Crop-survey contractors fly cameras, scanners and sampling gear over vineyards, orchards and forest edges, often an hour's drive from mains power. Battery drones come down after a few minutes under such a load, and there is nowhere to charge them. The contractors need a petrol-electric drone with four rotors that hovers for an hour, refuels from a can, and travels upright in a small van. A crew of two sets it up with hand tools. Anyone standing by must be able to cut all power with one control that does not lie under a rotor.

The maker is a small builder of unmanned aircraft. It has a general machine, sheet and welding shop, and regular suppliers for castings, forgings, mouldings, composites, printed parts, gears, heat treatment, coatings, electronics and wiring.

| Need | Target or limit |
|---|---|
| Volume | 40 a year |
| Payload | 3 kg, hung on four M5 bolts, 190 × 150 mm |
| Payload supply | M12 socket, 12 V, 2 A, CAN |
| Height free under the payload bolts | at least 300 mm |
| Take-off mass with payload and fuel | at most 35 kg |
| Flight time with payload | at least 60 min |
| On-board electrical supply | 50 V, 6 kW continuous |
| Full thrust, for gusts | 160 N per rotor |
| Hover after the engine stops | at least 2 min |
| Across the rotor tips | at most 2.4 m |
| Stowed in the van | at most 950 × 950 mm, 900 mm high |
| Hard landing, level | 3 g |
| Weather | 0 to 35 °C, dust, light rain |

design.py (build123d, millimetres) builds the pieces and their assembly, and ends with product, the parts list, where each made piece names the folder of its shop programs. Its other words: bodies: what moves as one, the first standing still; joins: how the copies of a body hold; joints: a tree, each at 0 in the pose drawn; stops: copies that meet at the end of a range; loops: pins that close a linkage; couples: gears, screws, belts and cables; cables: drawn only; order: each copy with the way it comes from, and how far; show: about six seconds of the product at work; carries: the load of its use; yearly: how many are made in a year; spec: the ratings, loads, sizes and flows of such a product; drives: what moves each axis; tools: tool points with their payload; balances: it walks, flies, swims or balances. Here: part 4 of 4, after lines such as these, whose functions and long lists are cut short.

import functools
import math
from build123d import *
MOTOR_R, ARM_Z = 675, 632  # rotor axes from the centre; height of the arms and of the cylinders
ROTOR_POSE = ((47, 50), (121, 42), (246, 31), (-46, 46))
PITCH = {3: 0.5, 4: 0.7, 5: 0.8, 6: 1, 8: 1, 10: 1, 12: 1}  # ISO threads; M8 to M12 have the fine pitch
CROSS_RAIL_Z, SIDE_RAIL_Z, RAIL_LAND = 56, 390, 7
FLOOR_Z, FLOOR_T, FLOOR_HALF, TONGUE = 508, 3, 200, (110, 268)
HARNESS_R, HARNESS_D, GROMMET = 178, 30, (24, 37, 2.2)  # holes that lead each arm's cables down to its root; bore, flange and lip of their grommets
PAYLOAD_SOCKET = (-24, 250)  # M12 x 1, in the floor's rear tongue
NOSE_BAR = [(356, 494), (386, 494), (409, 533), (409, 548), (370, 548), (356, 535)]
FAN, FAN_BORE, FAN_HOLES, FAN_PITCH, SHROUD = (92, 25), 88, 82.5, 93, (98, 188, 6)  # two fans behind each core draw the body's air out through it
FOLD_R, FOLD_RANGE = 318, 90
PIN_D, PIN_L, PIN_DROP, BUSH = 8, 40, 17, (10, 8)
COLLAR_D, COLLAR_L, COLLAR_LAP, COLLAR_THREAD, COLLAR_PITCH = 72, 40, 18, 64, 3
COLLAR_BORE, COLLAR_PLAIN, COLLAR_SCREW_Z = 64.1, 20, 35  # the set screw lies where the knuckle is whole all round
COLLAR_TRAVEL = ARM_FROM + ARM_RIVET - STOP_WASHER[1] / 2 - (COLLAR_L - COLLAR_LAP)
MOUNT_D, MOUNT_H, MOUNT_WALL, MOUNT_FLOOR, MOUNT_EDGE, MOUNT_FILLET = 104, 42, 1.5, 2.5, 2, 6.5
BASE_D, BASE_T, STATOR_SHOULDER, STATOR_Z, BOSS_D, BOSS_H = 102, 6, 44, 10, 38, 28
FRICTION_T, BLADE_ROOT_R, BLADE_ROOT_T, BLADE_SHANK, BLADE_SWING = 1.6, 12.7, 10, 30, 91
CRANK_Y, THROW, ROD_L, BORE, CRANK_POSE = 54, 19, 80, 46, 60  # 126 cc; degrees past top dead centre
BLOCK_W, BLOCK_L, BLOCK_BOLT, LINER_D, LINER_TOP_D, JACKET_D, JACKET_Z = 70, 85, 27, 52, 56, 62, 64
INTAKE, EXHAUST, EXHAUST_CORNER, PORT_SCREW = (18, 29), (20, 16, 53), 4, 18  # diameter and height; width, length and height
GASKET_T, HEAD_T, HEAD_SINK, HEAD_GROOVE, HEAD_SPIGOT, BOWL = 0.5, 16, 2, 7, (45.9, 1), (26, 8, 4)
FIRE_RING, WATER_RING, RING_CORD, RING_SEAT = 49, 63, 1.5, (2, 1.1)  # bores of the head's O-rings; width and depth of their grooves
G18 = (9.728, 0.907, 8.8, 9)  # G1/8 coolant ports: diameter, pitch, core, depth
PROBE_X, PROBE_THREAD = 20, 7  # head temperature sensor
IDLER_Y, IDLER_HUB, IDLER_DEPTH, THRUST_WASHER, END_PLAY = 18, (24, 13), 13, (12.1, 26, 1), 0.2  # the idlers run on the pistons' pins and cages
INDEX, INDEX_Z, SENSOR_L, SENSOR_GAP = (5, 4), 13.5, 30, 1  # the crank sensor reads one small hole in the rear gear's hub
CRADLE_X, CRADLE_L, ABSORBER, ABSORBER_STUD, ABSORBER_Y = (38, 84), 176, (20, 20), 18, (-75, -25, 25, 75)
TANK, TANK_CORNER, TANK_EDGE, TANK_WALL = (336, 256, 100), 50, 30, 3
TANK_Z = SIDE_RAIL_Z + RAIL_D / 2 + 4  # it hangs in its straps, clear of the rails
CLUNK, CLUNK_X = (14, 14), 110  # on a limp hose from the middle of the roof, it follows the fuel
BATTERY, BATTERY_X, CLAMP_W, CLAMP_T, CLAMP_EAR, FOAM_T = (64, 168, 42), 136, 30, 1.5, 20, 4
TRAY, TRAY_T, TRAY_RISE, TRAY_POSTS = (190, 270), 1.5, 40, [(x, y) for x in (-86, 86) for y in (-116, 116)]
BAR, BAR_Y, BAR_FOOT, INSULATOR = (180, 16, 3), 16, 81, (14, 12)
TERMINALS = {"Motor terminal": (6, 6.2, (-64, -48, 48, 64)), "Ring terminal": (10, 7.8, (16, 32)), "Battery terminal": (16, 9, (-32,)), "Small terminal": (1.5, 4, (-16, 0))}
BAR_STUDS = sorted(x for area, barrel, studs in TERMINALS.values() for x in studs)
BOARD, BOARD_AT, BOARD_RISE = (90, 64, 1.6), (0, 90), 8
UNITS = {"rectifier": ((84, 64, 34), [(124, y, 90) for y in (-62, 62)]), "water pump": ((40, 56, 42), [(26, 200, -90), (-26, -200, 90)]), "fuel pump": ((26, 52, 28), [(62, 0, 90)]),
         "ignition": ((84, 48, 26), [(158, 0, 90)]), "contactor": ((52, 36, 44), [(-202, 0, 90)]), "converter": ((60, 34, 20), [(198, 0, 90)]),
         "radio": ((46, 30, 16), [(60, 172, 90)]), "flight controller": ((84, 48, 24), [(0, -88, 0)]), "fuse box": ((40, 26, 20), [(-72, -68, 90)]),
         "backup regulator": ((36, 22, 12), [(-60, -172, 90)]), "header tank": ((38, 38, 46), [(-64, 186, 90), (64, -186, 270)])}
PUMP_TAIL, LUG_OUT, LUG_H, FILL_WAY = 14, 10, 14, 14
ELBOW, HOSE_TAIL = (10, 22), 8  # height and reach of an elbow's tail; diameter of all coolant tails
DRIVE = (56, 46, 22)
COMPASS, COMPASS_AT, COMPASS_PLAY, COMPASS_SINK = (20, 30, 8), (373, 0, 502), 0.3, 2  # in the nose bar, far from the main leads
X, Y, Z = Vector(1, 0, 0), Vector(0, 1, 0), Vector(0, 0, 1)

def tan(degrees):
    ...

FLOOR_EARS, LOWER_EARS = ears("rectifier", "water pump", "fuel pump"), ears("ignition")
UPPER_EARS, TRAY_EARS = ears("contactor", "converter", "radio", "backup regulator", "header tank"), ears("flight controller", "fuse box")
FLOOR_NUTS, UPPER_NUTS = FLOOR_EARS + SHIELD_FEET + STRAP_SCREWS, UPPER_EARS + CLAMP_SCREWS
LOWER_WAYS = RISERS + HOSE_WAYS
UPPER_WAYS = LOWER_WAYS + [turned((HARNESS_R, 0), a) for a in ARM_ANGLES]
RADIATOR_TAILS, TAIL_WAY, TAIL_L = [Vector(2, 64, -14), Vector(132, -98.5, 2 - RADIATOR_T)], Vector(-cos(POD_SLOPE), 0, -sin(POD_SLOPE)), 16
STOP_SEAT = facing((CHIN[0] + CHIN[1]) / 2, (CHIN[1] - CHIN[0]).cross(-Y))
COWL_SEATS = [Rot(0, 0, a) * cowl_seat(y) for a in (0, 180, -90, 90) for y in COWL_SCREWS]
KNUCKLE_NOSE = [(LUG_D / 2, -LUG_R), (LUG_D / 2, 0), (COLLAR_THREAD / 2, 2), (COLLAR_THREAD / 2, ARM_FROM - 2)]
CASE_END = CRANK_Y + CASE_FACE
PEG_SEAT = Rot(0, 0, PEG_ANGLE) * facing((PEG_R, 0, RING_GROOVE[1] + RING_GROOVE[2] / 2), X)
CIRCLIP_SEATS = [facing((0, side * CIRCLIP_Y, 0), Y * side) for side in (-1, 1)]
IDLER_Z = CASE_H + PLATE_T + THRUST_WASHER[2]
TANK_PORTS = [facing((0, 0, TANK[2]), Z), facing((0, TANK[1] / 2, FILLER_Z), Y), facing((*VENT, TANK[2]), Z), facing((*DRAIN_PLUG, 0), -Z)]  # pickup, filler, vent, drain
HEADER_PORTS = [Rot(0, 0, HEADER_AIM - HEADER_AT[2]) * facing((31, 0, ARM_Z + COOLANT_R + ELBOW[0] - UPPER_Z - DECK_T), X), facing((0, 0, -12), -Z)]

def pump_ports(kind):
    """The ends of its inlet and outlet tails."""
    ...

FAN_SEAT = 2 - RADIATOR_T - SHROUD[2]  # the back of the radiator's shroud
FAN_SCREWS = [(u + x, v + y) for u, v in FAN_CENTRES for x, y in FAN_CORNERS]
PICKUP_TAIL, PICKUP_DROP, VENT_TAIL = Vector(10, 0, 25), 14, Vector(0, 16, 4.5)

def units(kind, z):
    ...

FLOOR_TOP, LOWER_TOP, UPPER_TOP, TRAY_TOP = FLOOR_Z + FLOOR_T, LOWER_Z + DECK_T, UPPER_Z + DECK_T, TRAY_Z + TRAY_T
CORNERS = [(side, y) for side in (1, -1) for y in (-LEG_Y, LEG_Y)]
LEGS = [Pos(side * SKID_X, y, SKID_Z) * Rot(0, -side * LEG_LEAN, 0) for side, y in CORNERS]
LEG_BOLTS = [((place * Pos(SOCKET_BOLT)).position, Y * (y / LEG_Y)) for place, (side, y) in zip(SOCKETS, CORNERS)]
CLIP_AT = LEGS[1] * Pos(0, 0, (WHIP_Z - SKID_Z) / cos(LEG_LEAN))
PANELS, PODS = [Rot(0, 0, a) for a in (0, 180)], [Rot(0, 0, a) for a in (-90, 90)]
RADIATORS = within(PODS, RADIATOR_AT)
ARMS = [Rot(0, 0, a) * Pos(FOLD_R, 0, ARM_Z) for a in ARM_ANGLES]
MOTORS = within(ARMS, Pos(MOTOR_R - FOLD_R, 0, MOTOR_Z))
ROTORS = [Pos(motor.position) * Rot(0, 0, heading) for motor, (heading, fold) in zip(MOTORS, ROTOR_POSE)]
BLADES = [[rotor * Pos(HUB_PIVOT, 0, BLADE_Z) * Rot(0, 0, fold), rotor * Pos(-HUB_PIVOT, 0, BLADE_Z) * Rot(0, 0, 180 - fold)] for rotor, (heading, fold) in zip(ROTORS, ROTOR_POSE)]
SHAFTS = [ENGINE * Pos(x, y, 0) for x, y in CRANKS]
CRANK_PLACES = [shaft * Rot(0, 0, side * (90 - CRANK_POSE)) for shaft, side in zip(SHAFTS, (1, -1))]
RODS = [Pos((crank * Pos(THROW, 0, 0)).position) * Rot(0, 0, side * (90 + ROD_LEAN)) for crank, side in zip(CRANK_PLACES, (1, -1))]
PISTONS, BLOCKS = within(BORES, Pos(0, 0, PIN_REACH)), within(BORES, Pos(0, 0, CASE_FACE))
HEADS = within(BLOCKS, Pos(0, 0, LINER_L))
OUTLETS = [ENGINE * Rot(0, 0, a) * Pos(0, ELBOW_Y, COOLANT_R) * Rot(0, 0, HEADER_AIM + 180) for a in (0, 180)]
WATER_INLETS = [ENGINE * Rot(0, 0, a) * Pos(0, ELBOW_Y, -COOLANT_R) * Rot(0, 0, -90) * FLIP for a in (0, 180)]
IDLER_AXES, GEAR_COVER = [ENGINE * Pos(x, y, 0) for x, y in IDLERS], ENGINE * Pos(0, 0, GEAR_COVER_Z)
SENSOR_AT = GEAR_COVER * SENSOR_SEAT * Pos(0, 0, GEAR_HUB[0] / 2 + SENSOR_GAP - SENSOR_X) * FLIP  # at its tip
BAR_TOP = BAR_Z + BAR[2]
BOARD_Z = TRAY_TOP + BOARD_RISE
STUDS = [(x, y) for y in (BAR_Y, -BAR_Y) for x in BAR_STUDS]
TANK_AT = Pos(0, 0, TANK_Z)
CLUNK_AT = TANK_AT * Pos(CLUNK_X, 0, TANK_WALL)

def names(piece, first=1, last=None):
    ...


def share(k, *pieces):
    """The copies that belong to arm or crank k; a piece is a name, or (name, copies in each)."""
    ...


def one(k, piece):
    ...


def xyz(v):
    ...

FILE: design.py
def point(place, *local):
    return xyz((place * Pos(*local)).position if local else place.position)


def heading(place, way):
    return xyz((place * Pos(way)).position - place.position)


def thread(male, d, start, end, pitch=None):
    return {"male": male, "d": d, "pitch": pitch or PITCH[d], "from": xyz(start), "to": xyz(end)}


def made(name, material, finish, **more):
    return {name: {"folder": name.lower().replace(" ", "_"), "material": material, "finish": finish, **more}}


def bought(name, what, material=None, finish=None, grams=None, **more):
    given = {"material": material, "finish": finish, "grams": grams, **more}
    return {name: {"bought": what, **{key: value for key, value in given.items() if value}}}


def put(pieces, way=Z, travel=40):
    return {"put": [pieces] if isinstance(pieces, str) else pieces, "from": xyz(way), "travel": travel}


def group(name, *steps):
    return {"group": name, "steps": [{"put": steps[0]}, *steps[1:]]}


AL, AL_SHEET, AL_HARD = "aluminium 6061-T6", "aluminium 5052-H32", "aluminium 7075-T6"
STEEL, CASE_STEEL, STAINLESS = "alloy steel 42CrMo4", "case-hardening steel 16MnCr5", "stainless steel 304"
BLACK, BRIGHT, PAINT, DARK = "black anodised", "aluminium", "#141517 paint", "blackened steel"

pieces = {}
for entry in [
    made("Lower deck", AL, BLACK), made("Upper deck", AL, BLACK), made("Floor", AL, BLACK), made("Post", AL, BLACK), made("Tray", AL, BLACK),
    made("Skid", AL, PAINT), made("Leg", AL, PAINT), made("Side rail", AL, PAINT), made("Cross rail", AL, PAINT), made("Leg socket", AL, BLACK),
    made("Antenna clip", "PA12", "black plastic"), made("Side panel", "PA12", PAINT), made("End panel", "PA12", PAINT), made("Radiator pod", "PA12", PAINT),
    made("Nose bar", "PA12", PAINT),
    made("Cowl", "ASA", "#0d1211 gloss plastic"),
    made("Arm root", AL, BLACK), made("Arm tube", AL, BLACK), made("Arm plug", AL, BLACK), made("Motor mount", AL, BLACK),
    made("Arm knuckle", AL, BLACK, threads=[thread(True, COLLAR_THREAD, X * 2, X * KNUCKLE_NOSE[-1][1], COLLAR_PITCH)]),
    made("Lock collar", AL, BRIGHT, threads=[thread(False, COLLAR_THREAD, Z * COLLAR_PLAIN, Z * COLLAR_L, COLLAR_PITCH)]),
    made("Guard", "PA12", "black plastic"), made("Lamp lens", "PA12", "#b9cdb4 plastic"),
    made("Motor base", AL, BRIGHT), made("Motor bell", AL, BRIGHT), made("Motor shaft", STEEL, DARK), made("Bearing spacer", STAINLESS, "stainless steel"),
    made("Blade hub", AL_HARD, BLACK), made("Hub cap", AL, BLACK),
    made("Upper crankcase", AL, BRIGHT), made("Lower crankcase", AL, BRIGHT), made("Cradle", AL, BRIGHT),
    made("Gear crank", STEEL, "steel"), made("Generator crank", STEEL, "steel"), made("Connecting rod", CASE_STEEL, "steel"), made("Phasing gear", CASE_STEEL, "steel"),
    made("Piston", "aluminium A356", BRIGHT),
    made("Generator bell", AL_HARD, BRIGHT), made("Cylinder", AL, BRIGHT), made("Liner", "cast iron", "cast iron"),
    made("Cylinder head", AL, BRIGHT), made("Gear plate", AL, BRIGHT), made("Gear cover", AL, BRIGHT), made("Idler gear", CASE_STEEL, "steel"),
    *[made(name, STAINLESS, "stainless steel") for name in ("Pipe flange", "Header pipe", "Header stub", "Silencer can", "Silencer cup", "Baffle", "Silencer cap", "Tail pipe", "Tank strap")],
    made("Fuel tank", "HDPE", "#b4b4ae plastic"), made("Tank pad", "silicone", "black rubber"), made("Battery pad", "foam", "black foam"),
    made("Battery clamp", AL_SHEET, BRIGHT), made("Bus bar", "copper", "tin"), made("Power board", "FR4", "green"),
    made("Bearer", AL, BLACK), made("Side post", AL, BLACK), made("Port gasket", "copper", "copper"), made("Heat shield", AL_SHEET, BRIGHT), made("Payload lug", AL, PAINT),
    made("Exhaust panel", "PA12", PAINT), made("Tail bar", "PA12", PAINT), made("Crank pin", CASE_STEEL, "steel"),

    *[bought(name, size, finish=DARK) for name, size in {
        "Post screw": "ISO7380 M5x12", "Root screw": "ISO7380 M5x12", "Socket screw": "ISO7380 M5x12", "Cowl screw": "ISO7380 M4x8",
        "Plug screw": "ISO4762 M5x12", "Guard screw": "ISO7380 M4x10", "Lens screw": "ISO7380 M3x6", "Base screw": "ISO4762 M4x40",
        "Hub screw": "ISO4762 M4x40", "Panel screw": "TAPPING 4.2x13", "Radiator screw": "TAPPING 4.2x13"}.items()],
    *[bought(name, size) for name, size in {
        "Leg bolt": "ISO7380 M5x35", "Leg nut": "ISO7040 M5", "Cowl insert": "INSERT M4x6", "Shaft screw": "ISO7380 M6x12", "Wave washer": "DIN137 M8",
        "Case dowel": "ISO2338 4x16", "Case screw": "ISO4762 M5x20", "Absorber nut": "ISO7040 M6", "Sensor nut": "ISO4035 M8x1", "Crank nut": "ISO4035 M10x1",
        "Head bolt": "ISO4762 M5x110", "Port screw": "ISO4762 M5x14", "Gear plate screw": "ISO7380 M4x16", "Gear cover screw": "ISO7380 M3x6", "Strap screw": "ISO7380 M4x6",
        "Unit screw": "ISO7380 M4x8", "Clamp screw": "ISO7380 M4x6", "Tray screw": "ISO7380 M4x10", "Insulator screw": "ISO7380 M4x6", "Terminal screw": "ISO7380 M5x8",
        "Board screw": "ISO7380 M3x5", "Bar screw": "ISO7380 M4x8", "Bar washer": "ISO7089 M4", "Bar nut": "CLINCH M5", "Clinch nut": "CLINCH M4",
        "Bearer screw": "ISO7380 M5x12", "Bearer nut": "ISO7040 M5", "Fan screw": "ISO7380 M3x30", "Shield screw": "ISO7380 M4x12", "Flywheel nut": "ISO4032 M10x1",
        "Flywheel washer": "ISO7089 M10", "Cylinder dowel": "ISO2338 4x12", "Liner pin": "ISO2338 2x8"}.items()],
    *[bought(name, f"ORING {bore}x{RING_CORD}", "rubber FKM", "black rubber") for name, bore in (("Fire ring", FIRE_RING), ("Water ring", WATER_RING))],
    bought("Stop rivet", "ISO 15977 blind rivet 4 x 8, aluminium with steel mandrel, black dome head", "aluminium AlMg3.5", BLACK, 0.7, set=True),
    bought("Plug rivet", "ISO 15977 blind rivet 4 x 6, aluminium with steel mandrel, black dome head", "aluminium AlMg3.5", BLACK, 0.58, set=True),
    bought("Stop washer", "aluminium round spacer M4 x 2.5, plain, outside 9", "aluminium", BLACK, 0.34),
    bought("Shield spacer", "aluminium round spacer M4 x 5, plain, outside 8", "aluminium", BRIGHT, 0.5),
    bought("Stow strap", "double-sided hook-and-loop tape 20 x 750", "nylon fabric", "black fabric", 9, flexible=True),
    bought("Foot", "rubber ferrule for 20 mm tube, 36 x 62", "rubber", "black rubber", 48),
    bought("Grommet", "rubber grommet for a 30 mm hole, 30 x 24, 2 mm panel", "rubber", "black rubber", 4.22, flexible=True),
    bought("Cable bush", "flanged cable bush for an 18 mm hole, 12 long", "PA6", "black plastic", 1.1),
    *[bought(name, f"silica exhaust wrap tape, two layers, 1000 C, {metres} m", "silica fabric", "#b9b2a0 fabric", grams, flexible=True)
      for name, metres, grams in (("Exhaust wrap", 2, 53), ("Cup wrap", 0.5, 12), ("Header wrap", 0.25, 7), ("Tail wrap", 0.45, 12))],
    bought("Packing", "graphite exhaust packing tape 20 x 0.45", "graphite foil", "black fabric", 1.5, flexible=True),
    bought("Pipe clamp", "stainless lap-joint band clamp 24 to 22, 12 wide", "stainless steel", "stainless steel", 12),
    bought("Leg washer", "large washer ISO 7093 M5 x 15", "stainless steel", "stainless steel", 1.4),
    bought("Shaft washer", "large washer ISO 7093 M6 x 18", "steel", "zinc steel", 2.8),
    bought("Friction washer", "PTFE washer 8.4 x 16 x 1.6", "PTFE", "black plastic", 0.5),
    bought("Hinge bush", "wrapped composite bush 8 x 10 x 8", "mild steel strip with sintered bronze and PTFE lining", "tin-plated steel", 1.7),
    bought("Hinge pin", "hardened dowel pin 8 m6 x 40, steel, ISO 8734", "hardened steel, 60 HRC", "ground steel", 16),
    *[bought(name, "piston pin 12 h5 x 35, bore 8, ground", "case-hardened steel, 62 HRC", "ground steel", 17) for name in ("Piston pin", "Idler pin")],
    bought("Blade bolt", "shoulder screw 8 x 20, M6, ISO 7379, 12.9", "alloy steel 12.9", DARK, 15, threads=[thread(True, 6, -Z * 2.6, -Z * 11)]),
    bought("Blade CW", "folding carbon propeller blade 30 x 10 inch, clockwise", "carbon fibre", "#26282a plastic", 85),
    bought("Blade CCW", "folding carbon propeller blade 30 x 10 inch, anticlockwise", "carbon fibre", "#26282a plastic", 85),
    bought("Motor stator", "frameless outrunner motor 90 x 16, 100 KV, 50 V 1.4 kW, 4 N m", "copper on silicon steel", "copper", 445),
    bought("Motor magnet ring", "frameless outrunner motor 90 x 16, 100 KV, 50 V 1.4 kW, 4 N m", "steel and NdFeB", DARK, 190),
    bought("Generator stator", "frameless starter generator 90 x 20, 140 KV, 50 V 3.3 kW, 5 N m", "copper on silicon steel", "copper", 540),
    bought("Generator magnet ring", "frameless starter generator 90 x 20, 140 KV, 50 V 3.3 kW, 5 N m", "steel and NdFeB", DARK, 227),
    bought("Motor drive", "potted sensorless speed controller 60 V 80 A, CAN, with 12 V lamp output", "aluminium", BLACK, 85),
    bought("Position lamp", "LED position lamp 12 V 2 W", "aluminium", "white plastic", 12),
    *[bought(name, "ball bearing 6902 C4, sealed, 15 x 28 x 7", "bearing steel 100Cr6", "bright steel") for name in ("Motor bearing outer", "Motor bearing inner")],
    *[bought(name, "ball bearing 6002 C4, open, 15 x 32 x 9", "bearing steel 100Cr6", "bright steel", grams) for name, grams in (("Main bearing outer", 22), ("Main bearing inner", 8))],
    bought("Crank seal", "rotary shaft seal 15 x 26 x 7, two sprung lips, FKM", "rubber FKM", "black rubber", 5.5),
    bought("Key", "parallel key DIN6885 A 4 x 4 x 10, steel C45", "steel C45", "bright steel", 1.15),
    bought("Big end needles", "crank pin needle cage 16 x 22 x 12, outside-guided, silver-plated", "bearing steel 100Cr6 needles in a steel cage", "bright steel", 10),
    *[bought(name, "piston pin needle cage 12 x 16 x 12", "bearing steel 100Cr6 needles in a steel cage", "bright steel", 5) for name in ("Small end needles", "Idler needles")],
    bought("Thrust washer", "hardened thrust washer AS 1226, 12 x 26 x 1", "spring steel", "bright steel", 3.3),
    bought("Breather", "breather and filler plug M8 x 1 with sealing ring", "aluminium", BRIGHT, 2.5, threads=[thread(True, 8, (0, 0, 0), -Z * 7)]),
    bought("Piston ring", "two-stroke piston ring 46 x 1.5, notched for a peg", "spring steel", DARK, 3, flexible=True),
    bought("Ring peg", "slotted spring pin ISO 8752 1.5 x 8", "spring steel", DARK, 0.07),
    bought("Pin circlip", "bore circlip DIN 472 12 x 1, groove 12.5 x 1.1", "spring steel", DARK, 0.37, flexible=True),
    bought("Collar screw", "set screw with nylon tip M4 x 4, socket 2", "steel, 45H", DARK, 0.18, threads=[thread(True, 4, Z * 1, Z * 4)]),
    bought("Crank sensor", "Hall gear tooth sensor M8 x 1 x 30, 5 V", "stainless steel", "stainless steel", 9, threads=[thread(True, 8, (0, 0, 0), -Z * SENSOR_L)]),
    bought("Head sensor", "screw-in NTC temperature sensor M4", "stainless steel", "stainless steel", 2, threads=[thread(True, 4, (0, 0, 0), -Z * 6)]),
    bought("Header tank", "in-line coolant header tank 35 ml with 1 bar filler cap", "PA6-GF30", "white plastic", 25),
    bought("Spark plug", "spark plug M10 x 1 with screened cap", "steel and ceramic", "white", 28, threads=[thread(True, 10, (0, 0, 0), -Z * 9)]),
    bought("Coolant elbow", "hose barb elbow R1/8, hose 8 mm, brass", "brass", "brass", 18, threads=[thread(True, G18[0], (0, 0, 0), -Z * 7, G18[1])]),
    bought("Throttle body", "throttle body 18 mm with injector and servo, 12 V", "aluminium", BRIGHT, 85),
    bought("Air filter", "foam air filter with clamp-on rubber neck 24 mm", "rubber", "red", 20),
    bought("Absorber", "heat-resistant silicone buffer mount 20 x 20 M6, two studs 18 mm", "silicone, 55 shore a", "black rubber", 21,
           threads=[thread(True, 6, Z * ABSORBER[1], Z * (ABSORBER[1] + ABSORBER_STUD)), thread(True, 6, (0, 0, 0), -Z * ABSORBER_STUD)]),
    bought("Radiator", "brazed aluminium radiator with fan shroud, core 190 x 102 x 16, 3 kW", "aluminium", "#6f7174 paint", 360,
           threads=[thread(False, 3, (u, v, FAN_SEAT), (u, v, FAN_SEAT + SHROUD[2] + 1)) for u, v in FAN_SCREWS]),
    bought("Fan", "sealed axial fan 92 x 25, 48 V 20 W, 190 m3/h free, 125 m3/h at 80 Pa", "PBT-GF30", "black plastic", 115),
    bought("Water pump", "brushless coolant pump 12 V 10 W, 5 l/min", "PPS-GF40", "black plastic", 85),
    bought("Fuel pump", "fuel injection pump with inlet filter and regulator 12 V 10 W, 3 bar", "aluminium", BRIGHT, 70),
    bought("Fuel pickup", "spin-weld tank fitting with two hose tails and ultrasonic level sensor", "HDPE", "black plastic", 12),
    bought("Fuel clunk", "weighted felt fuel clunk 14 x 14, for 200 mm of limp petrol hose", "brass", "brass", 12),
    bought("Vent valve", "spin-weld tank fitting with roll-over vent valve and hose tail", "HDPE", "black plastic", 5),
    bought("Drain plug", "spin-weld tank fitting with screwed drain plug and FKM sealing ring", "HDPE", "black plastic", 5),
    bought("Payload socket", "sealed panel socket M12 x 1, four poles, 12 V 2 A and CAN", "brass", "nickel", 12, threads=[thread(True, 12, (0, 0, 0), -Z * 12)]),
    bought("Fuse box", "sealed fuse box 58 V, five 2 A fuses, with a 7.5 A fuse in its input lead", "PA6", "black plastic", 28),
    bought("Backup regulator", "DC-DC converter 60 V to 5 V 3 A", "aluminium", BLACK, 16),
    bought("Filler valve", "spin-weld tank fitting with dry-break filler valve", "HDPE", "black plastic", 16),
    bought("Rectifier", "active three-phase rectifier with starter drive and current sensor 60 V 80 A, 120 A peak", "aluminium", BLACK, 210),
    bought("Engine controller", "twin ignition and injection controller 12 V 15 W", "aluminium", BRIGHT, 130),
    bought("Contactor", "battery contactor with 200 A fuse, precharge and current sensor, 60 V, 50 V coil", "PA6", "black plastic", 150),
    bought("Converter", "DC-DC converter 60 V to 12 V 10 A, with a 5 A fuse in its input lead", "aluminium", BLACK, 60),
    bought("Radio", "telemetry and command radio 5 V 2 W", "aluminium", BRIGHT, 30),
    bought("Flight controller", "flight controller with damped inertial unit, barometer, compass, two satellite receivers and two supply inputs, 5 V 4 W", "aluminium", "grey plastic", 95),
    bought("Battery", "lithium polymer pack 6S 22.2 V 6 Ah 40C with protection, thermistor and keyed sockets", "lithium polymer", "blue plastic", 820),
    bought("Satellite antenna", "helical GNSS antenna with push-in foot 12 mm", "PC", "#2c3134 plastic", 20),
    bought("Compass", "potted three-axis compass module with CAN lead, 5 V 0.2 W", "PC", "black plastic", 7),
    bought("Whip antenna", "whip antenna 265 mm", "fibreglass", "#3a3630 plastic", 12),
    bought("Stop button", "sealed latching stop button 12 mm, two break contacts, 60 V 1 A", "PA6", "red plastic", 12),
    *[bought(name, f"crimp ring terminal M5, {area} mm2", "copper", "tin", grams) for (name, (area, barrel, studs)), grams in zip(TERMINALS.items(), (2, 3, 4.5, 1))],
    *[bought(name, what, material, finish, grams, threads=[thread(False, d, (0, 0, 0), Z * depth), thread(False, d, Z * high, Z * (high - depth))])
      for name, what, material, finish, grams, d, high, depth in [
          ("Tray standoff", "hexagon standoff M4 x 40, female-female, 7 across flats, aluminium", "aluminium", BRIGHT, 3.9, 4, TRAY_RISE, 10),
          ("Board standoff", "hexagon standoff M3 x 8, female-female, 5.5 across flats, brass", "brass", "brass", 1.3, 3, BOARD_RISE, BOARD_RISE / 2),
          ("Insulator", "bus bar insulator M4, 14 x 12, with brass inserts", "bakelite", "red plastic", 5, 4, INSULATOR[1], 5)]],
]:
    pieces.update(entry)

bodies, joins, joints, stops, loops, drives = {"frame": ["Lower deck-1"]}, [], [], [], [], []
arm_steps, blade_steps, crank_steps, cylinder_steps = [], [], [], []
ROTOR_RPM, ENGINE_RPM, RATED, PEAK, GENERATOR_RATED = 4200, 7000, 4, 7, 5
THRUST, PAYLOAD = 160, 3  # N of one rotor at full speed; kg

for k, (arm, motor, rotor) in enumerate(zip(ARMS, MOTORS, ROTORS)):
    n, out, across = k + 1, Vector(heading(arm, X)), Vector(heading(arm, Y))
    blades = share(k // 2, ("Blade CCW" if k % 2 else "Blade CW", 2))
    outer, inner, washers = (share(k, (piece, count)) for piece, count in (("Motor bearing outer", 2), ("Motor bearing inner", 2), ("Friction washer", 4)))
    bushes = share(k, ("Hinge bush", 2))
    bodies[f"arm {n}"] = share(k, "Arm knuckle", "Arm tube", "Arm plug", ("Stop washer", 2), ("Stop rivet", 2), ("Plug rivet", 2), ("Plug screw", 4), "Stow strap", "Cable bush", "Motor mount",
                               "Motor drive", "Guard", ("Guard screw", 2), "Position lamp", "Lamp lens", ("Lens screw", 2), "Motor base", ("Base screw", 4),
                               "Motor stator") + outer + bushes
    bodies[f"collar {n}"] = share(k, "Lock collar", "Collar screw")
    bodies[f"rotor {n}"] = share(k, "Motor shaft", "Motor bell", "Motor magnet ring", "Bearing spacer", "Shaft washer", "Shaft screw", "Blade hub", "Hub cap", ("Hub screw", 4),
                                 ("Blade bolt", 2), ("Wave washer", 2)) + inner + washers
    joins += [[one(k, a), one(k, b), how] for a, b, how in [
        ("Arm tube", "Arm knuckle", "glue"), ("Arm tube", "Arm plug", "glue"), ("Motor drive", "Motor mount", "glue"),
        ("Position lamp", "Motor mount", "glue"), ("Motor stator", "Motor base", "glue"), ("Motor magnet ring", "Motor bell", "glue"), ("Motor shaft", "Motor bell", "press"),
        ("Cable bush", "Arm plug", "glue"), ("Stow strap", "Arm tube", "linked"),
        ("Hinge pin", "Arm root", "glue"), ("Shaft screw", "Motor shaft", "glue")]]  # pin and screw have locking compound that tools undo
    joins += [[screw, one(k, seat), "glue"] for piece, seat in ((("Hub screw", 4), "Motor bell"), (("Blade bolt", 2), "Blade hub")) for screw in share(k, piece)]  # thread locker
    joins += [[rivet, one(k, spigot), "stake"] for piece, spigot in (("Stop rivet", "Arm knuckle"), ("Plug rivet", "Arm plug")) for rivet in share(k, (piece, 2))]
    joins += [[bush, one(k, "Arm knuckle"), "press"] for bush in bushes] + [[ring, one(k, "Motor base"), "press"] for ring in outer]
    joins += [[ring, one(k, "Motor shaft"), "press"] for ring in inner]  # ground to k5
    unlocked = 360 * COLLAR_TRAVEL / COLLAR_PITCH
    joints += [
        {"name": f"fold {n}", "type": "hinge", "on": "frame", "moves": f"arm {n}", "at": point(arm, 0, 0, -PIN_DROP), "axis": xyz(across), "range": [0, FOLD_RANGE],
         "after": {f"lock {n}": unlocked}, "holds_by": [one(k, "Lock collar"), one(k, "Arm root")]},
        {"name": f"lock {n}", "type": "screw", "on": f"arm {n}", "moves": f"collar {n}", "at": point(arm), "axis": xyz(out), "pitch": COLLAR_PITCH, "range": [0, unlocked],
         "holds_by": [one(k, "Collar screw"), one(k, "Arm knuckle")]},
        {"name": f"rotor {n}", "type": "hinge", "on": f"arm {n}", "moves": f"rotor {n}", "at": point(motor), "axis": [0, 0, 1 if k % 2 else -1]}]
    stops += [{"joint": f"fold {n}", "at": at, "between": [one(k, "Arm knuckle"), one(k, "Arm root")]} for at in (0, FOLD_RANGE)]
    stops += [{"joint": f"lock {n}", "at": at, "between": [one(k, "Lock collar"), other]} for at, other in ((0, one(k, "Arm root")), (unlocked, one(2 * k, "Stop washer")))]
    drives.append({"joint": f"rotor {n}", "by": [one(k, "Motor stator"), one(k, "Motor magnet ring")], "rated": RATED, "peak": PEAK, "speed": 6 * ROTOR_RPM, "brake": False})
    fold = ROTOR_POSE[k][1]
    for letter, copy, place, washer, way in zip("ab", blades, BLADES[k], washers[2:], (1, -1)):
        name = f"blade {n}{letter}"
        bodies[name] = [copy]
        joints.append({"name": name, "type": "hinge", "on": f"rotor {n}", "moves": name, "at": point(place), "axis": [0, 0, way],
                       "range": [-BLADE_SWING - fold, BLADE_SWING - fold], "holds_by": [washer, copy]})
        stops += [{"joint": name, "at": side * BLADE_SWING - fold, "between": [copy, one(k, "Blade hub")]} for side in (-1, 1)]
    arm_steps += [
        group(f"bell {n}", share(k, "Motor bell"), put(share(k, "Motor shaft")), put(share(k, "Motor magnet ring"), -Z)),
        group(f"motor {n}", share(k, "Motor base"), put([outer[0], inner[0]], -Z), put(share(k, "Bearing spacer")), put([outer[1], inner[1]]), put(share(k, "Motor stator")),
              put(f"@bell {n}"), put(share(k, "Shaft washer"), -Z), put(share(k, "Shaft screw"), -Z)),
        group(f"knuckle {n}", share(k, "Arm knuckle"), put(bushes[0], -across), put(bushes[1], across)),
        put(f"@knuckle {n}", out), put(share(k, "Hinge pin"), across, 60), put(share(k, "Lock collar"), out, 120), put(share(k, "Collar screw"), across),
        group(f"tube {n}", share(k, "Arm plug"), put(share(k, "Cable bush"), -out, 60), put(share(k, "Arm tube"), -out, 50),
              *[put(one(2 * k + j, "Plug rivet"), across * way) for j, way in enumerate((-1, 1))], {"put": share(k, "Stow strap"), "in_place": "wound"}),
        put(f"@tube {n}", out, 50), *[put(one(2 * k + j, piece), across * way) for j, way in enumerate((-1, 1)) for piece in ("Stop washer", "Stop rivet")],
        put(share(k, "Motor mount"), out), {"put": share(k, ("Plug screw", 4)), "path": [xyz(out * 40), xyz(Z * 60)]},
        put(share(k, "Motor drive"), Z, 60), put(f"@motor {n}"), put(share(k, ("Base screw", 4)), -Z, 60), put(share(k, "Guard"), out), put(share(k, ("Guard screw", 2)), out, 60),
        put(share(k, "Position lamp"), -Z), put(share(k, "Lamp lens"), -Z), put(share(k, ("Lens screw", 2)), -Z, 80)]
    blade_steps += [put(share(k, "Blade hub")), put(washers[:2]), put(blades), put(washers[2:]), put(share(k, ("Wave washer", 2))), put(share(k, "Hub cap")),
                    put(share(k, ("Hub screw", 4)), Z, 60), put(share(k, ("Blade bolt", 2)))]

DRUMS = ("Silencer can-1", "Silencer cup-1")
for k, (side, end) in enumerate(((1, "rear"), (-1, "front"))):
    outer, inner, keys = (share(k, (piece, 2)) for piece in ("Main bearing outer", "Main bearing inner", "Key"))
    halves, cases, out = share(k, "Gear crank", "Generator crank"), ("Upper crankcase-1", "Lower crankcase-1"), Y * side
    nuts = share(k, "Crank nut", "Flywheel nut")
    bodies[f"{end} crank"] = halves + inner + keys + nuts + share(k, "Crank pin", "Big end needles", "Phasing gear", "Generator bell", "Generator magnet ring", "Flywheel washer")
    bodies[f"{end} idler"] = share(k, "Idler gear", "Idler needles")
    bodies[f"{end} rod"] = share(k, "Connecting rod", "Small end needles")
    bodies[f"{end} piston"] = share(k, "Piston", "Piston pin", "Piston ring", "Ring peg", ("Pin circlip", 2))
    for half, case, race, nut, seal in zip(halves, cases, outer, nuts, share(k, ("Crank seal", 2))):
        joins += [[one(k, "Crank pin"), half, "press"], [race, case, "press"], [seal, case, "press"], [nut, half, "glue"]]  # the nut has thread locker
    joins += [[ring, half, "press"] for ring, half in zip(inner, halves)]  # ground to m5; a plate between the webs takes the press's force, and spares the crank pin
    joins += [[one(k, a), one(k, b), how] for a, b, how in [
        ("Ring peg", "Piston", "press"), ("Piston ring", "Piston", "snap"), ("Liner", "Cylinder", "press"), ("Liner pin", "Cylinder", "press"),
        ("Generator magnet ring", "Generator bell", "glue"), ("Air filter", "Throttle body", "clamp"), ("Header pipe", "Pipe flange", "weld"), ("Header wrap", "Header pipe", "linked"),
        ("Pipe clamp", "Header stub", "clamp"), ("Pipe clamp", "Header pipe", "clamp")]]  # the case halves and the cylinders' feet have a film of sealant
    joins += [[dowel, cases[(k + j + 1) % 2], "press"] for j, dowel in enumerate(share(k, ("Cylinder dowel", 2)))] + [[one(k, "Idler pin"), cases[0], "press"]]
    joins += [[clip, one(k, "Piston"), "snap"] for clip in share(k, ("Pin circlip", 2))]
    joins += [[one(k, "Generator stator"), cases[1], "glue"], *[[one(k, piece), DRUMS[k], "weld"] for piece in ("Header stub", "Silencer cap")], [one(k, "Baffle"), DRUMS[0], "weld"],
              [one(k, "Case dowel"), cases[1], "press"], [one(k, "Battery pad"), one(k, "Battery clamp"), "glue"], [one(k, "Tank pad"), "Floor-1", "glue"]]
    joints += [
        {"name": f"{end} crank", "type": "hinge", "on": "frame", "moves": f"{end} crank", "at": point(SHAFTS[k]), "axis": [0, 0, 1]},
        {"name": f"{end} idler", "type": "hinge", "on": "frame", "moves": f"{end} idler", "at": point(IDLER_AXES[k], 0, 0, IDLER_Z + IDLER_HUB[1] / 2), "axis": [0, 0, 1]},
        {"name": f"{end} rod", "type": "hinge", "on": f"{end} crank", "moves": f"{end} rod", "at": point(RODS[k]), "axis": [0, 0, 1]},
        {"name": f"{end} piston", "type": "slide", "on": "frame", "moves": f"{end} piston", "at": point(PISTONS[k]), "axis": xyz(out)}]
    loops.append({"between": [f"{end} rod", f"{end} piston"], "at": point(PISTONS[k]), "axis": [0, 0, 1]})
    crank_steps += [
        group(f"{end} rod", share(k, "Connecting rod"), put(share(k, "Small end needles"))),
        group(f"{end} crank", halves[1:], put(share(k, "Crank pin")), put(share(k, "Big end needles")), put(f"@{end} rod"), put(halves[:1]),
              put([outer[0], inner[0]], Z, 55), put([outer[1], inner[1]], -Z, 75))]
    cylinder_steps += [
        group(f"{end} piston", share(k, "Piston"), put(share(k, "Ring peg"), heading(PISTONS[k] * PEG_SEAT, Z), 15), put(share(k, "Piston ring"), out)),
        put(f"@{end} piston", out), put(share(k, "Piston pin"), Z, 60), *[put(one(2 * k + j, "Pin circlip"), heading(PISTONS[k] * seat, Z), 15) for j, seat in enumerate(CIRCLIP_SEATS)],
        group(f"{end} cylinder", share(k, "Cylinder"), put(share(k, "Liner pin"), out), put(share(k, "Liner"), out, 90), put(one(k, "Coolant elbow")), put(one(k + 2, "Coolant elbow"), -Z)),
        group(f"{end} head", share(k, "Cylinder head"), put(share(k, "Fire ring", "Water ring"), -out)),
        put(share(k, ("Cylinder dowel", 2)), out), put(f"@{end} cylinder", out, 90), put(f"@{end} head", out), put(share(k, ("Head bolt", 4)), out, 120), put(share(k, "Spark plug", "Head sensor"), out),
        *[put(key, heading(CRANK_PLACES[k], X), 10) for key in keys]]
drives.append({"joint": "rear crank", "by": ["Generator stator-1", "Generator magnet ring-1"], "rated": GENERATOR_RATED, "peak": PEAK, "speed": 6 * ENGINE_RPM, "brake": False})

for k, (side, y) in enumerate(CORNERS):  # the landing frame is TIG welded
    joins += [[one(k, "Leg"), other, "weld"] for other in (one(k // 2, "Skid"), one(k // 2, "Side rail"), one(k % 2, "Cross rail"))]
    joins += [[one(k, "Foot"), one(k // 2, "Skid"), "press"], [one(k, "Payload lug"), one(k // 2, "Side rail"), "weld"]]
joins += [[one(k, "Grommet"), "Lower deck-1" if k < len(LOWER_WAYS) else "Upper deck-1", "snap"] for k in range(len(LOWER_WAYS + UPPER_WAYS))]
SHELLS = ["Side panel-1", "Exhaust panel-1", *names("End panel", 1, 2)]
joins += [[one(k, "Cowl insert"), SHELLS[k // 2], "press"] for k in range(8)]  # melted in
CLINCHED = {"Lower deck-1": LOWER_EARS, "Upper deck-1": UPPER_NUTS, "Tray-1": TRAY_EARS, "Floor-1": FLOOR_NUTS}
SHEETS = [sheet for sheet, spots in CLINCHED.items() for spot in spots]
NUTS = {sheet: [one(k, "Clinch nut") for k, holder in enumerate(SHEETS) if holder == sheet] for sheet in CLINCHED}
joins += [[nut, sheet, "press"] for sheet in NUTS for nut in NUTS[sheet]] + [[nut, one(k, "Bus bar"), "press"] for k in (0, 1) for nut in share(k, ("Bar nut", len(BAR_STUDS)))]
NOSE_FITTINGS = {"Nose bar-1": names("Satellite antenna", 1, 2), "Tail bar-1": ["Stop button-1"]}
joins += [["Tail pipe-1", DRUMS[0], "weld"], ["Packing-1", DRUMS[0], "linked"],
          *[[wrap, pipe, "linked"] for wrap, pipe in zip(("Exhaust wrap-1", "Cup wrap-1", "Tail wrap-1"), (*DRUMS, "Tail pipe-1"))],  # wound on, and held by steel ties
          *[[f"{fitting}-1", "Fuel tank-1", "weld"] for fitting in ("Fuel pickup", "Filler valve", "Vent valve", "Drain plug")],  # spin-welded
          ["Antenna clip-1", "Leg-2", "glue"], ["Whip antenna-1", "Antenna clip-1", "glue"], ["Compass-1", "Nose bar-1", "glue"],
          *[[fitting, bar, "glue"] for bar, fittings in NOSE_FITTINGS.items() for fitting in fittings],  # bedded in sealant
          *[[one(k, "Radiator pod"), other, "glue"] for k, bar in enumerate(NOSE_FITTINGS) for other in (one(k, "End panel"), bar)]]

LEG_UP = [Vector(heading(leg, Z)) for leg in LEGS]
SEAT_OUT = [heading(seat, Z) for seat in COWL_SEATS]
FACE_OUT = [Vector(heading(radiator, Z)) for radiator in RADIATORS]
EARS = {"floor": FLOOR_EARS, "lower": LOWER_EARS, "upper": UPPER_EARS, "tray": TRAY_EARS}
UNIT_SCREWS = {level: [one(k, "Unit screw") for k, owner in enumerate(name for name in EARS for spot in EARS[name]) if owner == level] for level in EARS}
# every screw that has no lock nut goes in with thread locker
order = [
    {"put": ["Lower deck-1"]}, put(NUTS["Lower deck-1"], -Z), put(names("Grommet", 1, len(LOWER_WAYS))), put("Engine controller-1"), put(UNIT_SCREWS["lower"]),
    put(names("Bearer", 1, 2), -Z), put(names("Bearer screw", 1, 4)), put(names("Bearer nut", 1, 4), -Z), put(names("Absorber", 1, 8)), put(names("Absorber nut", 9, 16), -Z),
    *crank_steps,
    # both case halves are warmed to 100 C together: the cranks drop into the lower one with their bearings, and the upper one drops over them at once
    group("upper case", ["Upper crankcase-1"], put(["Crank seal-1", "Crank seal-3"], -Z)),
    group("generator 1", ["Generator bell-1"], put("Generator magnet ring-1")), group("generator 2", ["Generator bell-2"], put("Generator magnet ring-2")),
    *[group(f"header {k + 1}", share(k, "Header pipe"), put(share(k, "Pipe flange"), X)) for k in (0, 1)],
    group("engine", ["Lower crankcase-1"], put(["Crank seal-2", "Crank seal-4"]), put(names("Case dowel", 1, 2)), put("@rear crank", Z, 90), put("@front crank", Z, 90),
          put("@upper case", Z, 70), put(names("Cradle", 1, 2), -Z, 70), put(names("Case screw", 1, 8), -Z, 70), *cylinder_steps,
          put(names("Generator stator", 1, 2), -Z), put("@generator 1", -Z), put("@generator 2", -Z), put(names("Flywheel washer", 1, 2), -Z), put(names("Flywheel nut", 1, 2), -Z),
          put("Gear plate-1"), put(names("Idler pin", 1, 2)), put(names("Thrust washer", 1, 2)), put(names("Idler needles", 1, 2)), put(names("Phasing gear", 1, 2)),
          put("Idler gear-1"), put("Idler gear-2"), put(names("Thrust washer", 3, 4)), put(names("Crank nut", 1, 2)), put("Gear cover-1"),
          put(names("Gear plate screw", 1, 4) + names("Gear cover screw", 1, 6) + ["Breather-1"]), put("Crank sensor-1", X), put("Sensor nut-1", X),
          put(names("Port gasket", 1, 2), X), put(names("Throttle body", 1, 2), X), put(names("Port screw", 1, 4), X, 60), put(names("Air filter", 1, 2), X),
          put(names("Port gasket", 3, 4), -X), put("@header 1", -X), put("@header 2", -X), {"put": names("Port screw", 5, 8), "path": [xyz(-X * 16), xyz(Y * 22), xyz(Z * 140)]},
          {"put": names("Header wrap", 1, 2), "in_place": "wound"}),
    put("@engine", Z, 130), put(names("Absorber nut", 1, 8)), put(names("Arm root", 1, 4)), put(names("Root screw", 17, 32), -Z, 90),
    group("cup", ["Silencer cup-1"], put("Silencer cap-2", -Y), put("Header stub-2"), {"put": ["Cup wrap-1"], "in_place": "wound"}),
    group("silencer", ["Silencer can-1"], put("Baffle-1", -Y, 110), put("Baffle-2", Y, 110), put("Silencer cap-1", Y), put("Tail pipe-1", -X), put("Header stub-1"),
          {"put": ["Exhaust wrap-1", "Tail wrap-1", "Packing-1"], "in_place": "wound"}, put("@cup", -Y), put(names("Pipe clamp", 1, 2))),
    put("@silencer", -Z, 80), put(names("Post", 1, 4) + names("Side post", 1, 2), -Z), put(names("Post screw", 1, 6), Z, 15),
    group("tank", ["Fuel tank-1"], {"put": ["Fuel clunk-1"], "path": [xyz(Z * 10), xyz(-X * CLUNK_X), xyz(Z * TANK[2])]}, put(["Fuel pickup-1", "Vent valve-1"]), put("Filler valve-1", Y),
          put("Drain plug-1", -Z)),
    *[group(f"trestle {k + 1}", [one(k, "Side rail")], put(one(2 * k, "Leg"), -Y), put(one(2 * k + 1, "Leg"), Y), put(one(k, "Skid"), -LEG_UP[2 * k]),
            put(share(k, ("Payload lug", 2)), X * (2 * k - 1))) for k in (0, 1)],
    group("antenna", ["Antenna clip-1"], put("Whip antenna-1", -Y)),
    group("landing frame", ["@trestle 2"], put(names("Cross rail", 1, 2), X), put("@trestle 1", X), put(["Foot-1", "Foot-3"], -Y, 70), put(["Foot-2", "Foot-4"], Y, 70),
          put(names("Leg socket", 1, 2), LEG_UP[0], 60), put(names("Leg socket", 3, 4), LEG_UP[2], 60),
          *[put([one(k, piece), one(k + 2, piece)], LEG_BOLTS[k][1] * way) for piece, way in (("Leg washer", 1), ("Leg bolt", 1), ("Leg nut", -1)) for k in (0, 1)],
          put("@antenna", -Y)),
    group("floor", ["Floor-1"], put(NUTS["Floor-1"][:-4], -Z), put(NUTS["Floor-1"][-4:]),
          put(names("Rectifier", 1, 2) + names("Water pump", 1, 2) + ["Fuel pump-1"]), put(UNIT_SCREWS["floor"], Z, 60),
          put(names("Shield spacer", 1, 4)), put("Heat shield-1"), put(names("Shield screw", 1, 4), Z, 70), put([*names("Tank pad", 1, 2), "Payload socket-1"], -Z),
          put("@tank", -Z, 60), put(names("Tank strap", 1, 2), -Z, 120), put(names("Strap screw", 1, 4), -Z, 120), put("@landing frame", -Z, 130), put(names("Socket screw", 1, 8))),
    put("@floor", -Z, 110), put(names("Post screw", 7, 12), -Z, 20),
    group("upper deck", ["Upper deck-1"], put(NUTS["Upper deck-1"], -Z), put(names("Grommet", len(LOWER_WAYS) + 1, len(LOWER_WAYS + UPPER_WAYS))), put(names("Tray standoff", 1, 4)), put(names("Tray screw", 1, 4), -Z)),
    put("@upper deck", Z, 60), put(names("Root screw", 1, 16)), *arm_steps,
    put(["Contactor-1", "Converter-1", "Radio-1", "Backup regulator-1", *names("Header tank", 1, 2)]), put(UNIT_SCREWS["upper"], Z, 60), put(names("Battery", 1, 2), Z, 60),
    *[step for k in (0, 1) for step in (group(f"clamp {k + 1}", [one(k, "Battery clamp")], put(one(k, "Battery pad"), -Z, 70)), put(f"@clamp {k + 1}", Z, 70))],
    put(names("Clamp screw", 1, 4), Z, 70),
    *[group(f"bar {k + 1}", [one(k, "Bus bar")], put(share(k, ("Bar nut", len(BAR_STUDS))), -Z)) for k in (0, 1)],
    group("tray", ["Tray-1"], put(NUTS["Tray-1"], -Z), put(names("Insulator", 1, 4) + names("Board standoff", 1, 4)), put(names("Insulator screw", 1, 4) + names("Board screw", 1, 4), -Z),
          put("@bar 1"), put("@bar 2"), put(["Power board-1", "Flight controller-1", "Fuse box-1"]), put(names("Bar washer", 1, 4)),
          put(names("Bar screw", 1, 4) + names("Board screw", 5, 8) + UNIT_SCREWS["tray"])),
    put("@tray", Z, 60), put(names("Tray screw", 5, 8)), put([copy for name in TERMINALS for copy in names(name, 1, 2 * len(TERMINALS[name][2]))]), put(names("Terminal screw", 1, len(STUDS))),
    *[step for k, way in enumerate((X, -X)) for step in (
        group(f"panel {k + 1}", [SHELLS[k]], put(share(k, ("Cowl insert", 2)), SEAT_OUT[2 * k])), put(f"@panel {k + 1}", way, 120))],
    group("nose", ["Nose bar-1"], {"put": ["Compass-1"], "path": [xyz(Z * 2 * COMPASS_SINK), xyz(Y * 50)]}),
    *[step for k, (way, seat, bar, fittings) in enumerate(zip((-Y, Y), (Z, heading(PODS[1] * STOP_SEAT, Z)), ("@nose", "Tail bar-1"), NOSE_FITTINGS.values())) for step in (
        group(f"cooler {k + 1}", share(k, "Radiator"), put(share(k, ("Fan", 2)), -FACE_OUT[k]), put(share(k, ("Fan screw", 8)), -FACE_OUT[k])),
        group(f"pod {k + 1}", [one(k, "End panel")], put(share(k + 2, ("Cowl insert", 2)), SEAT_OUT[2 * k + 4]), put(one(k, "Radiator pod"), way, 70), put(bar, way),
              put(f"@cooler {k + 1}", FACE_OUT[k], 70), put(share(k, ("Radiator screw", 4)), FACE_OUT[k]), put(fittings, seat)), put(f"@pod {k + 1}", way, 130))],
    put(names("Panel screw", 1, 8), Z, 60), put(names("Panel screw", 9, 16), -Z),
    put("Cowl-1", Z, 80), *[put(share(k, ("Cowl screw", 2)), SEAT_OUT[2 * k]) for k in range(4)],
    *blade_steps]

# Supply rails
#   50 V bus, 112 A in hover and 260 A peak: two generators (5 N m at 7000 rpm; three phases of 6 mm2) through their rectifiers (10 mm2) to the bus bars, 3.2 kW or 64 A each;
#       two 6S packs in series (16 mm2) through fuse and contactor to the same bars.
#   12 V, 10 A: converter on the bus (1.5 mm2); feeds the power board, which has a fuse each for its regulator, the engine controller, the stop button's lead and the payload.
#   5 V, 2 A: regulator on the power board; feeds its controller, the flight controller and the radio.
#   5 V, 3 A: backup regulator, from the fuse box on the bus (1.5 mm2) to the flight controller's second input, which also passes it on to the radio.
# Loads
#   rotor motors, 27 A in hover and 73 A peak each: drive under the motor; red and black 6 mm2 from the bars, CAN from the flight controller, three phases up through the base.
#   position lamps: 12 V output of each drive.  Generators as starters: starter drive in each rectifier, PWM and current signal on the power board's lead; the start is given by radio.
#   fans, 0.4 A each: a twin lead each from the fuse box; they run whenever the bus is live. Their 500 m3/h come in through cowl, arch and floor, and leave through the radiators.
#   spark plugs, injectors, throttle servos, fuel and coolant pumps, crank sensor, head sensors: engine controller, which takes 12 V and CAN from the power board.
#   fuel level sensor: input of the power board.  Payload socket: 12 V and CAN from the power board.  Satellite antennas: flight controller.  Whip: radio.
#   compass: 5 V and CAN from the flight controller, whose own compass lies among the main leads and is switched off.
#   stop button, which is the main switch too: one contact opens the contactor's coil circuit, the other cuts the ignition, so no drive has a supply. Each has a lead and a plug of its own.
# Sockets on the power board whose pins differ also differ in series or pin count, so a lead fits only where it does no harm.
# The fuel is petrol with two-stroke oil. Leads end in keyed, latching plugs, and hoses in ear clamps; leads that pass the headers lie in glass-fibre sleeves
RED, BLK, GREY, PHASE, HOSE, FUEL = "red rubber", "black rubber", "grey rubber", "orange rubber", "#1c3f78 rubber", "yellow rubber"


def cable(d, finish, *corners, body="frame", beyond=None):
    """Straight runs between corners, each bent to 3.3 diameters. beyond: (corner number, body) from which on it lies in another body."""
    points = [Vector(corner) for corner in corners]
    ways = [(b - a).normalized() for a, b in zip(points, points[1:])]
    owner = lambda k: beyond[1] if beyond and k >= beyond[0] else body
    through = [[owner(0), xyz(points[0]), xyz(ways[0])]]
    for k, (before, after) in enumerate(zip(ways, ways[1:]), 1):
        reach = 3.3 * d * tan(before.get_angle(after) / 2)
        for spot, way in ((points[k] - before * reach, before), (points[k] + after * reach, after)):
            if (spot - Vector(through[-1][1])).dot(way) > 1:
                through.append([owner(k), xyz(spot), xyz(way)])
    if (points[-1] - Vector(through[-1][1])).dot(ways[-1]) < 1:
        through.pop()
    return {"d": d, "finish": finish, "through": through + [[owner(len(points)), xyz(points[-1]), xyz(ways[-1])]]}


def seen(place, *corners):
    return [point(place, *corner) for corner in corners]


def lug(x, pole, high):
    """From the terminal at x on the plus (1) or minus (-1) bar up to a height."""
    return [(x, pole * (BAR_Y + LUG_OUT), z) for z in (BAR_TOP + LUG_H, high)]


def unit_top(kind, z):
    return z + UNITS[kind][0][2]


BOARD_PLUGS = {"supply": (34, 106), "flight": (-25, 66), "engine": (-36, 90), "starter 1": (24, 66), "starter 2": (35, 79), "contactor": (-25, 114), "coil": (-9, 114), "run": (2, 114),
               "level": (-9, 66), "payload": (7, 66)}
PLUG_TOP, FLIGHT_TOP, BATTERY_TOP = BOARD_Z + BOARD[2] + 7, unit_top("flight controller", TRAY_TOP), UPPER_TOP + BATTERY[2]


def from_board(plug, high):
    return [(*BOARD_PLUGS[plug], PLUG_TOP), (*BOARD_PLUGS[plug], high)]


cables = []
for k, (arm, motor) in enumerate(zip(ARMS, MOTORS)):
    sx, sy, body = math.copysign(1, arm.position.X), math.copysign(1, arm.position.Y), f"arm {k + 1}"
    drop, drive = HARNESS_R - FOLD_R, MOTOR_R - FOLD_R + 2 - DRIVE[0] / 2

    def along_arm(y, z, high, back=0):
        """Down through the deck, with a slack bight on each side of the fold, to the drive."""
        return seen(arm, (drop + back, y, high - ARM_Z), (drop + back, y, z - 20), (-84, y, z - 26), (-44, y, z), (44, y, z), (90, y, z), (135, y, z - 26), (180, y, z + 10),
                    (225, y, z), (drive, y, z))
    for pole, finish in ((1, RED), (-1, BLK)):
        near = pole == sy
        high = 758 if near else 765
        cables.append(cable(5.5, finish, *lug(sx * (64 if near else 48), pole, high), *along_arm(3.2 * sx * sy * (-1 if near else 1), 8, high), beyond=(6, body)))
    cables.append(cable(3, GREY, (sx * 34, -88 + 14 * sy, FLIGHT_TOP), (sx * 34, -88 + 14 * sy, 772), *along_arm(0, 13.5, 772, 6), beyond=(6, body)))
    cables += [cable(3, PHASE, *seen(motor, (-22, y, MOUNT_FLOOR - MOUNT_H + DRIVE[2]), (-22, y, -12.5), (-33, y, -1.5), (-33, y, STATOR_Z - 2.5)), body=body) for y in (-4, 0, 4)]
    cables.append(cable(2, GREY, *seen(motor, (-26, 0, -31), (-34, 0, -31), (-34, 0, -MOUNT_H - 8), (-8, 0, -MOUNT_H - 8)), body=body))

for side, stud, plug, high in ((1, 32, "starter 2", 768), (-1, 16, "starter 1", 777)):
    cables += [cable(4.5, PHASE, (30, side * CRANK_Y + y, 597), (60, side * CRANK_Y + y, 606), (122, side * CRANK_Y + y, 606), (122, side * CRANK_Y + y, unit_top("rectifier", FLOOR_TOP)))
               for y in (-5, 0, 5)]
    cables += [cable(6.5, finish, (156, side * 66 + 4 * pole, 524), (194, side * 66 + 4 * pole, 524), (194, side * 66 + 4 * pole, 752), (120, side * 44 + 4 * pole, high + 4 * pole * side),
                     *lug(stud, pole, high + 4 * pole * side)[::-1]) for pole, finish in ((1, RED), (-1, BLK))]
    cables.append(cable(3, GREY, *from_board(plug, 748), (150, side * 66, 742), (203, side * 66, 742), (203, side * 66, 560), (146, side * 84, 560), (146, side * 84, unit_top("rectifier", FLOOR_TOP))))

ECU_TOP, FUSE_TOP = unit_top("ignition", LOWER_TOP), unit_top("fuse box", TRAY_TOP)
for k, n in enumerate((1, -1)):  # rear, then front
    radiator, pump, header = RADIATORS[1 - k], units("water pump", FLOOR_TOP)[k], units("header tank", UPPER_TOP)[k]
    inlet, outlet = (Vector(point(pump, *port)) for port in pump_ports("water pump"))
    hot, cold = (Vector(point(radiator, *(tail + TAIL_WAY * TAIL_L))) for tail in RADIATOR_TAILS)
    top, bottom = (Vector(point(elbow[k], ELBOW[1], 0, ELBOW[0])) for elbow in (OUTLETS, WATER_INLETS))
    side, foot = (Vector(point(header * port)) for port in HEADER_PORTS)
    cables += [
        # pump, up through the jacket, header tank, down through the radiator, pump
        cable(10, HOSE, outlet, (outlet.X, bottom.Y - n * 34, outlet.Z), bottom - Y * n * 34, bottom),
        cable(10, HOSE, top, side),
        cable(10, HOSE, foot, (foot.X, foot.Y, hot.Z), hot),
        cable(10, HOSE, cold, cold - Y * n * 40, (n * 104, n * 245, inlet.Z), (n * 104, inlet.Y, inlet.Z), inlet),
        cable(5, BLK, (142, n * 32, ECU_TOP), (142, n * 32, 656), (51, n * 82, 656), (51, n * 223, 656), (0, n * 223, 656), (0, n * 223, ARM_Z + 6.5)),
        cable(3.5, GREY, (62, n * 142, ARM_Z + 10), (62, n * 142, 659), (154, n * 34, 659), (154, n * 34, ECU_TOP)),
        cable(2, GREY, *seen(HEADS[k], (PROBE_X, 0, HEAD_T + 9), (PROBE_X, 0, HEAD_T + 18)), (56, n * 211, 649), (56, n * 80, 649), (166, n * 34, 649), (166, n * 34, ECU_TOP)),
        *[cable(2, finish, (134, n * 34, 607 + s), (93 + s, n * 34, 607 + s), (93 + s, n * 34, 569 + s), (70, n * 130, 569 + s), (n * 14 + s, n * 200, 569 + s), (n * 14 + s, n * 200, FLOOR_TOP + 39))
          for s, finish in ((1.2, RED), (-1.2, BLK))],
        *[cable(3, GREY, (-72 + 6 * x, -68 + 12 * n, FUSE_TOP), (-72 + 6 * x, -68 + 12 * n, 794 + 2 * x), (n * x * 92, n * 182, 758), (n * x * 98, n * 207, 712), (n * x * 98, n * 207, 575),
                *seen(radiator, *[(40, -x * (FAN_PITCH + FAN[0]) / 2 - x * out, FAN_SEAT - 16) for out in (16, 0)])) for x in (-1, 1)]]


def into_pod(x, y):
    """From above a hose way down through both decks, past the fans and into the bar at the pod's end; x and y are signs."""
    return [(x * 104, y * 196, 580), (x * 114, y * 215, 570), (x * 114, y * 275, 525), (x * 108, y * 325, 507), (x * 108, y * 372, 509)]


pump_in, pump_out = (point(units("fuel pump", FLOOR_TOP)[0], *port) for port in pump_ports("fuel pump"))
injector = (BLOCK_W / 2 + GASKET_T + 24, CASE_END + INTAKE[1] - 24, ARM_Z)
vent, stop = Vector(point(TANK_AT * TANK_PORTS[2], *VENT_TAIL)), Vector(point(PODS[1] * STOP_SEAT, 0, 0, -20))
cables += [
    cable(5, FUEL, *seen(TANK_AT, (0, 0, TANK[2] - PICKUP_DROP), (0, 0, 30), (-50, 40, 11), (0, 70, 11), (50, 0, 11)), point(CLUNK_AT, -CLUNK[0] / 2, 0, 8)),
    cable(6, FUEL, point(TANK_AT * TANK_PORTS[0], *PICKUP_TAIL), pump_in),
    cable(6, FUEL, pump_out, (pump_out[0], 58, pump_out[2]), (106, 10, 570), (106, 10, 646), (injector[0], -60, 644), (injector[0], -injector[1], ARM_Z)),
    cable(6, FUEL, (injector[0], -injector[1] - 6, ARM_Z + 5), (injector[0], -injector[1] - 6, 657), (injector[0], injector[1] + 6, 657), (injector[0], injector[1] + 6, ARM_Z + 5)),

    cable(5, BLK, vent, vent + Y * 50, *seen(LEGS[1], (12, -30, 462), (-13, -8, 420), (-13, 0, 380), (-13, 0, 290))),
    *[cable(2, finish, (134, y, 607), (122, y, 607), (122, y, 525), (88, y, 525)) for y, finish in ((1.2, RED), (-1.2, BLK))],
    cable(3, GREY, *from_board("level", 752), (120, 58, 737), (189, 58, 737), (188, 64, 575), (90, -6, 553), (0, 0, 553), (0, 0, TANK_Z + TANK[2] + PICKUP_TAIL.Z + 4)),
    cable(2.5, GREY, *seen(SENSOR_AT, (0, 0, -SENSOR_L), (0, 0, -SENSOR_L - 14)), (72, 44, 638), (100, 36, 638), (150, -10, 638), (150, -10, ECU_TOP)),
    # battery: minus bar, right pack, left pack, contactor, plus bar
    cable(8, BLK, *lug(-32, -1, 784), (112, -34, 784), (112, -34, BATTERY_TOP)),
    cable(8, RED, (112, -62, BATTERY_TOP), (112, -62, 750), (-112, -62, 750), (-112, -62, BATTERY_TOP)),
    cable(8, RED, (-150 - 6, -40, BATTERY_TOP), (-156, -40, 750), (-204, -14, 750), (-204, -14, unit_top("contactor", UPPER_TOP))),
    cable(8, RED, (-198, 14, unit_top("contactor", UPPER_TOP)), (-198, 14, 755), (-120, 14, 776), *lug(-32, 1, 776)[::-1]),
    *[cable(3, finish, *lug(0, pole, 750), (198, 8 * pole, 750), (198, 8 * pole, unit_top("converter", UPPER_TOP))) for pole, finish in ((1, RED), (-1, BLK))],
    *[cable(3, finish, *lug(-16, pole, 772 + 2 * pole), (-72 + 3 * pole, -68, 772 + 2 * pole), (-72 + 3 * pole, -68, FUSE_TOP)) for pole, finish in ((1, RED), (-1, BLK))],
    cable(3, GREY, (-72, -84, FUSE_TOP), (-72, -84, 742), (-64, -180, 742), (-64, -180, unit_top("backup regulator", UPPER_TOP))),
    cable(3, GREY, (-56, -164, unit_top("backup regulator", UPPER_TOP)), (-56, -164, 748), (-20, -104, 748), (-20, -104, FLIGHT_TOP)),
    cable(4, GREY, (208, 22, unit_top("converter", UPPER_TOP)), (208, 22, 736), (150, 98, 736), (100, 105, 742), *from_board("supply", 742)[::-1]),
    cable(3, GREY, *from_board("flight", 746), (-18, -72, 746), (-18, -72, FLIGHT_TOP)),
    cable(4, GREY, *from_board("engine", 788), (90, -50, 780), (188, -64, 740), (188, -64, 645), (172, -14, 645), (172, -14, ECU_TOP)),
    cable(3, GREY, *from_board("contactor", 738), (-120, 100, 736), (-210, 20, 736), (-210, 20, unit_top("contactor", UPPER_TOP))),
    cable(3, GREY, (18, -72, FLIGHT_TOP), (18, -72, 790), (60, 160, 776), (60, 160, unit_top("radio", UPPER_TOP))),
    cable(3, GREY, *from_board("payload", 758), (-96, 197, 736), (-96, 197, 560), (-40, 205, 548), (*PAYLOAD_SOCKET, 542), (*PAYLOAD_SOCKET, FLOOR_Z + 12)),
    *[cable(3, BLK, (x * 20, -112, 722), (x * 20, -196, 722), (x * 104, -196, 722), *into_pod(x, -1), (x * 124, -392, 512), (x * 124, -392, NOSE_BAR[3][1] - 9)) for x in (-1, 1)],
    cable(3, GREY, (28, -112, 722), (28, -145, 722), (100, -160, 722), (100, -196, 700), *[Vector(corner) - X * 4 for corner in into_pod(1, -1)],
          point(PODS[0] * Pos(COMPASS_AT), 0, COMPASS[1] / 2, 5)),
    *[cable(3, BLK, *from_board(plug, 740), (x * 104, 196, 740), *into_pod(x, 1), (x * 60, stop.Y, stop.Z), stop + X * 6 * x) for x, plug in ((-1, "coil"), (1, "run"))],
    cable(2.5, BLK, (75, 191, 679), (96, 197, 679), (96, 197, 560), (114, 208, 548), (114, 208, 480), *seen(LEGS[1], (17, -8, 440), (12, -4, 400), (12, -4, 290)),
          *seen(CLIP_AT, (4, -28, 24), (0, -28, 4.5)))]

TRAIN = [("rear crank", "Phasing gear-1"), ("rear idler", "Idler gear-1"), ("front idler", "Idler gear-2"), ("front crank", "Phasing gear-2")]
SPREAD = {f"blade {k + 1}{letter}": -fold for k, (turn, fold) in enumerate(ROTOR_POSE) for letter in "ab"}


def running(engine, rotors):
    return {"rear crank": engine, **{f"rotor {n}": rotors for n in range(1, 5)}}


product = {
    "name": "Series-hybrid quadrotor", "yearly": 40, "pieces": pieces, "bodies": bodies, "joins": joins, "joints": joints, "stops": stops, "loops": loops,
    "couples": [{"follows": follower, "drive": driver, "ratio": -1, "between": [gear, driving]} for (driver, driving), (follower, gear) in zip(TRAIN, TRAIN[1:])],
    "drives": drives, "balances": True, "cables": cables, "order": order,
    "tools": [{"on": "Payload lug-1", "at": [0, 0, SIDE_RAIL_Z], "payload_kg": PAYLOAD}],  # the payload is bolted under the four lugs
    "carries": [{"on": names("Payload lug", 1, 4), "newtons": 10 * PAYLOAD}],
    "show": [{"move": SPREAD, "seconds": 1.2}, {"move": {"rear crank": 720}, "seconds": 0.8, "steady": True}, {"light": True, "seconds": 0.3},
             {"move": running(1800, 360), "seconds": 1.2, "steady": True}, {"move": running(5400, 2160), "seconds": 2.5, "steady": True}],
    "spec": {"grams": 26500, "volts": 50, "watts": 6000, "loads": [{"on": "Blade hub-1", "newtons": THRUST, "way": [0, 0, 1]}],
             "flows": [{"of": "water", "bar": 1, "in": point(low, 18, 0, ELBOW[0]), "out": point(high, 18, 0, ELBOW[0]), "bore": 4} for low, high in zip(WATER_INLETS, OUTLETS)]},
}
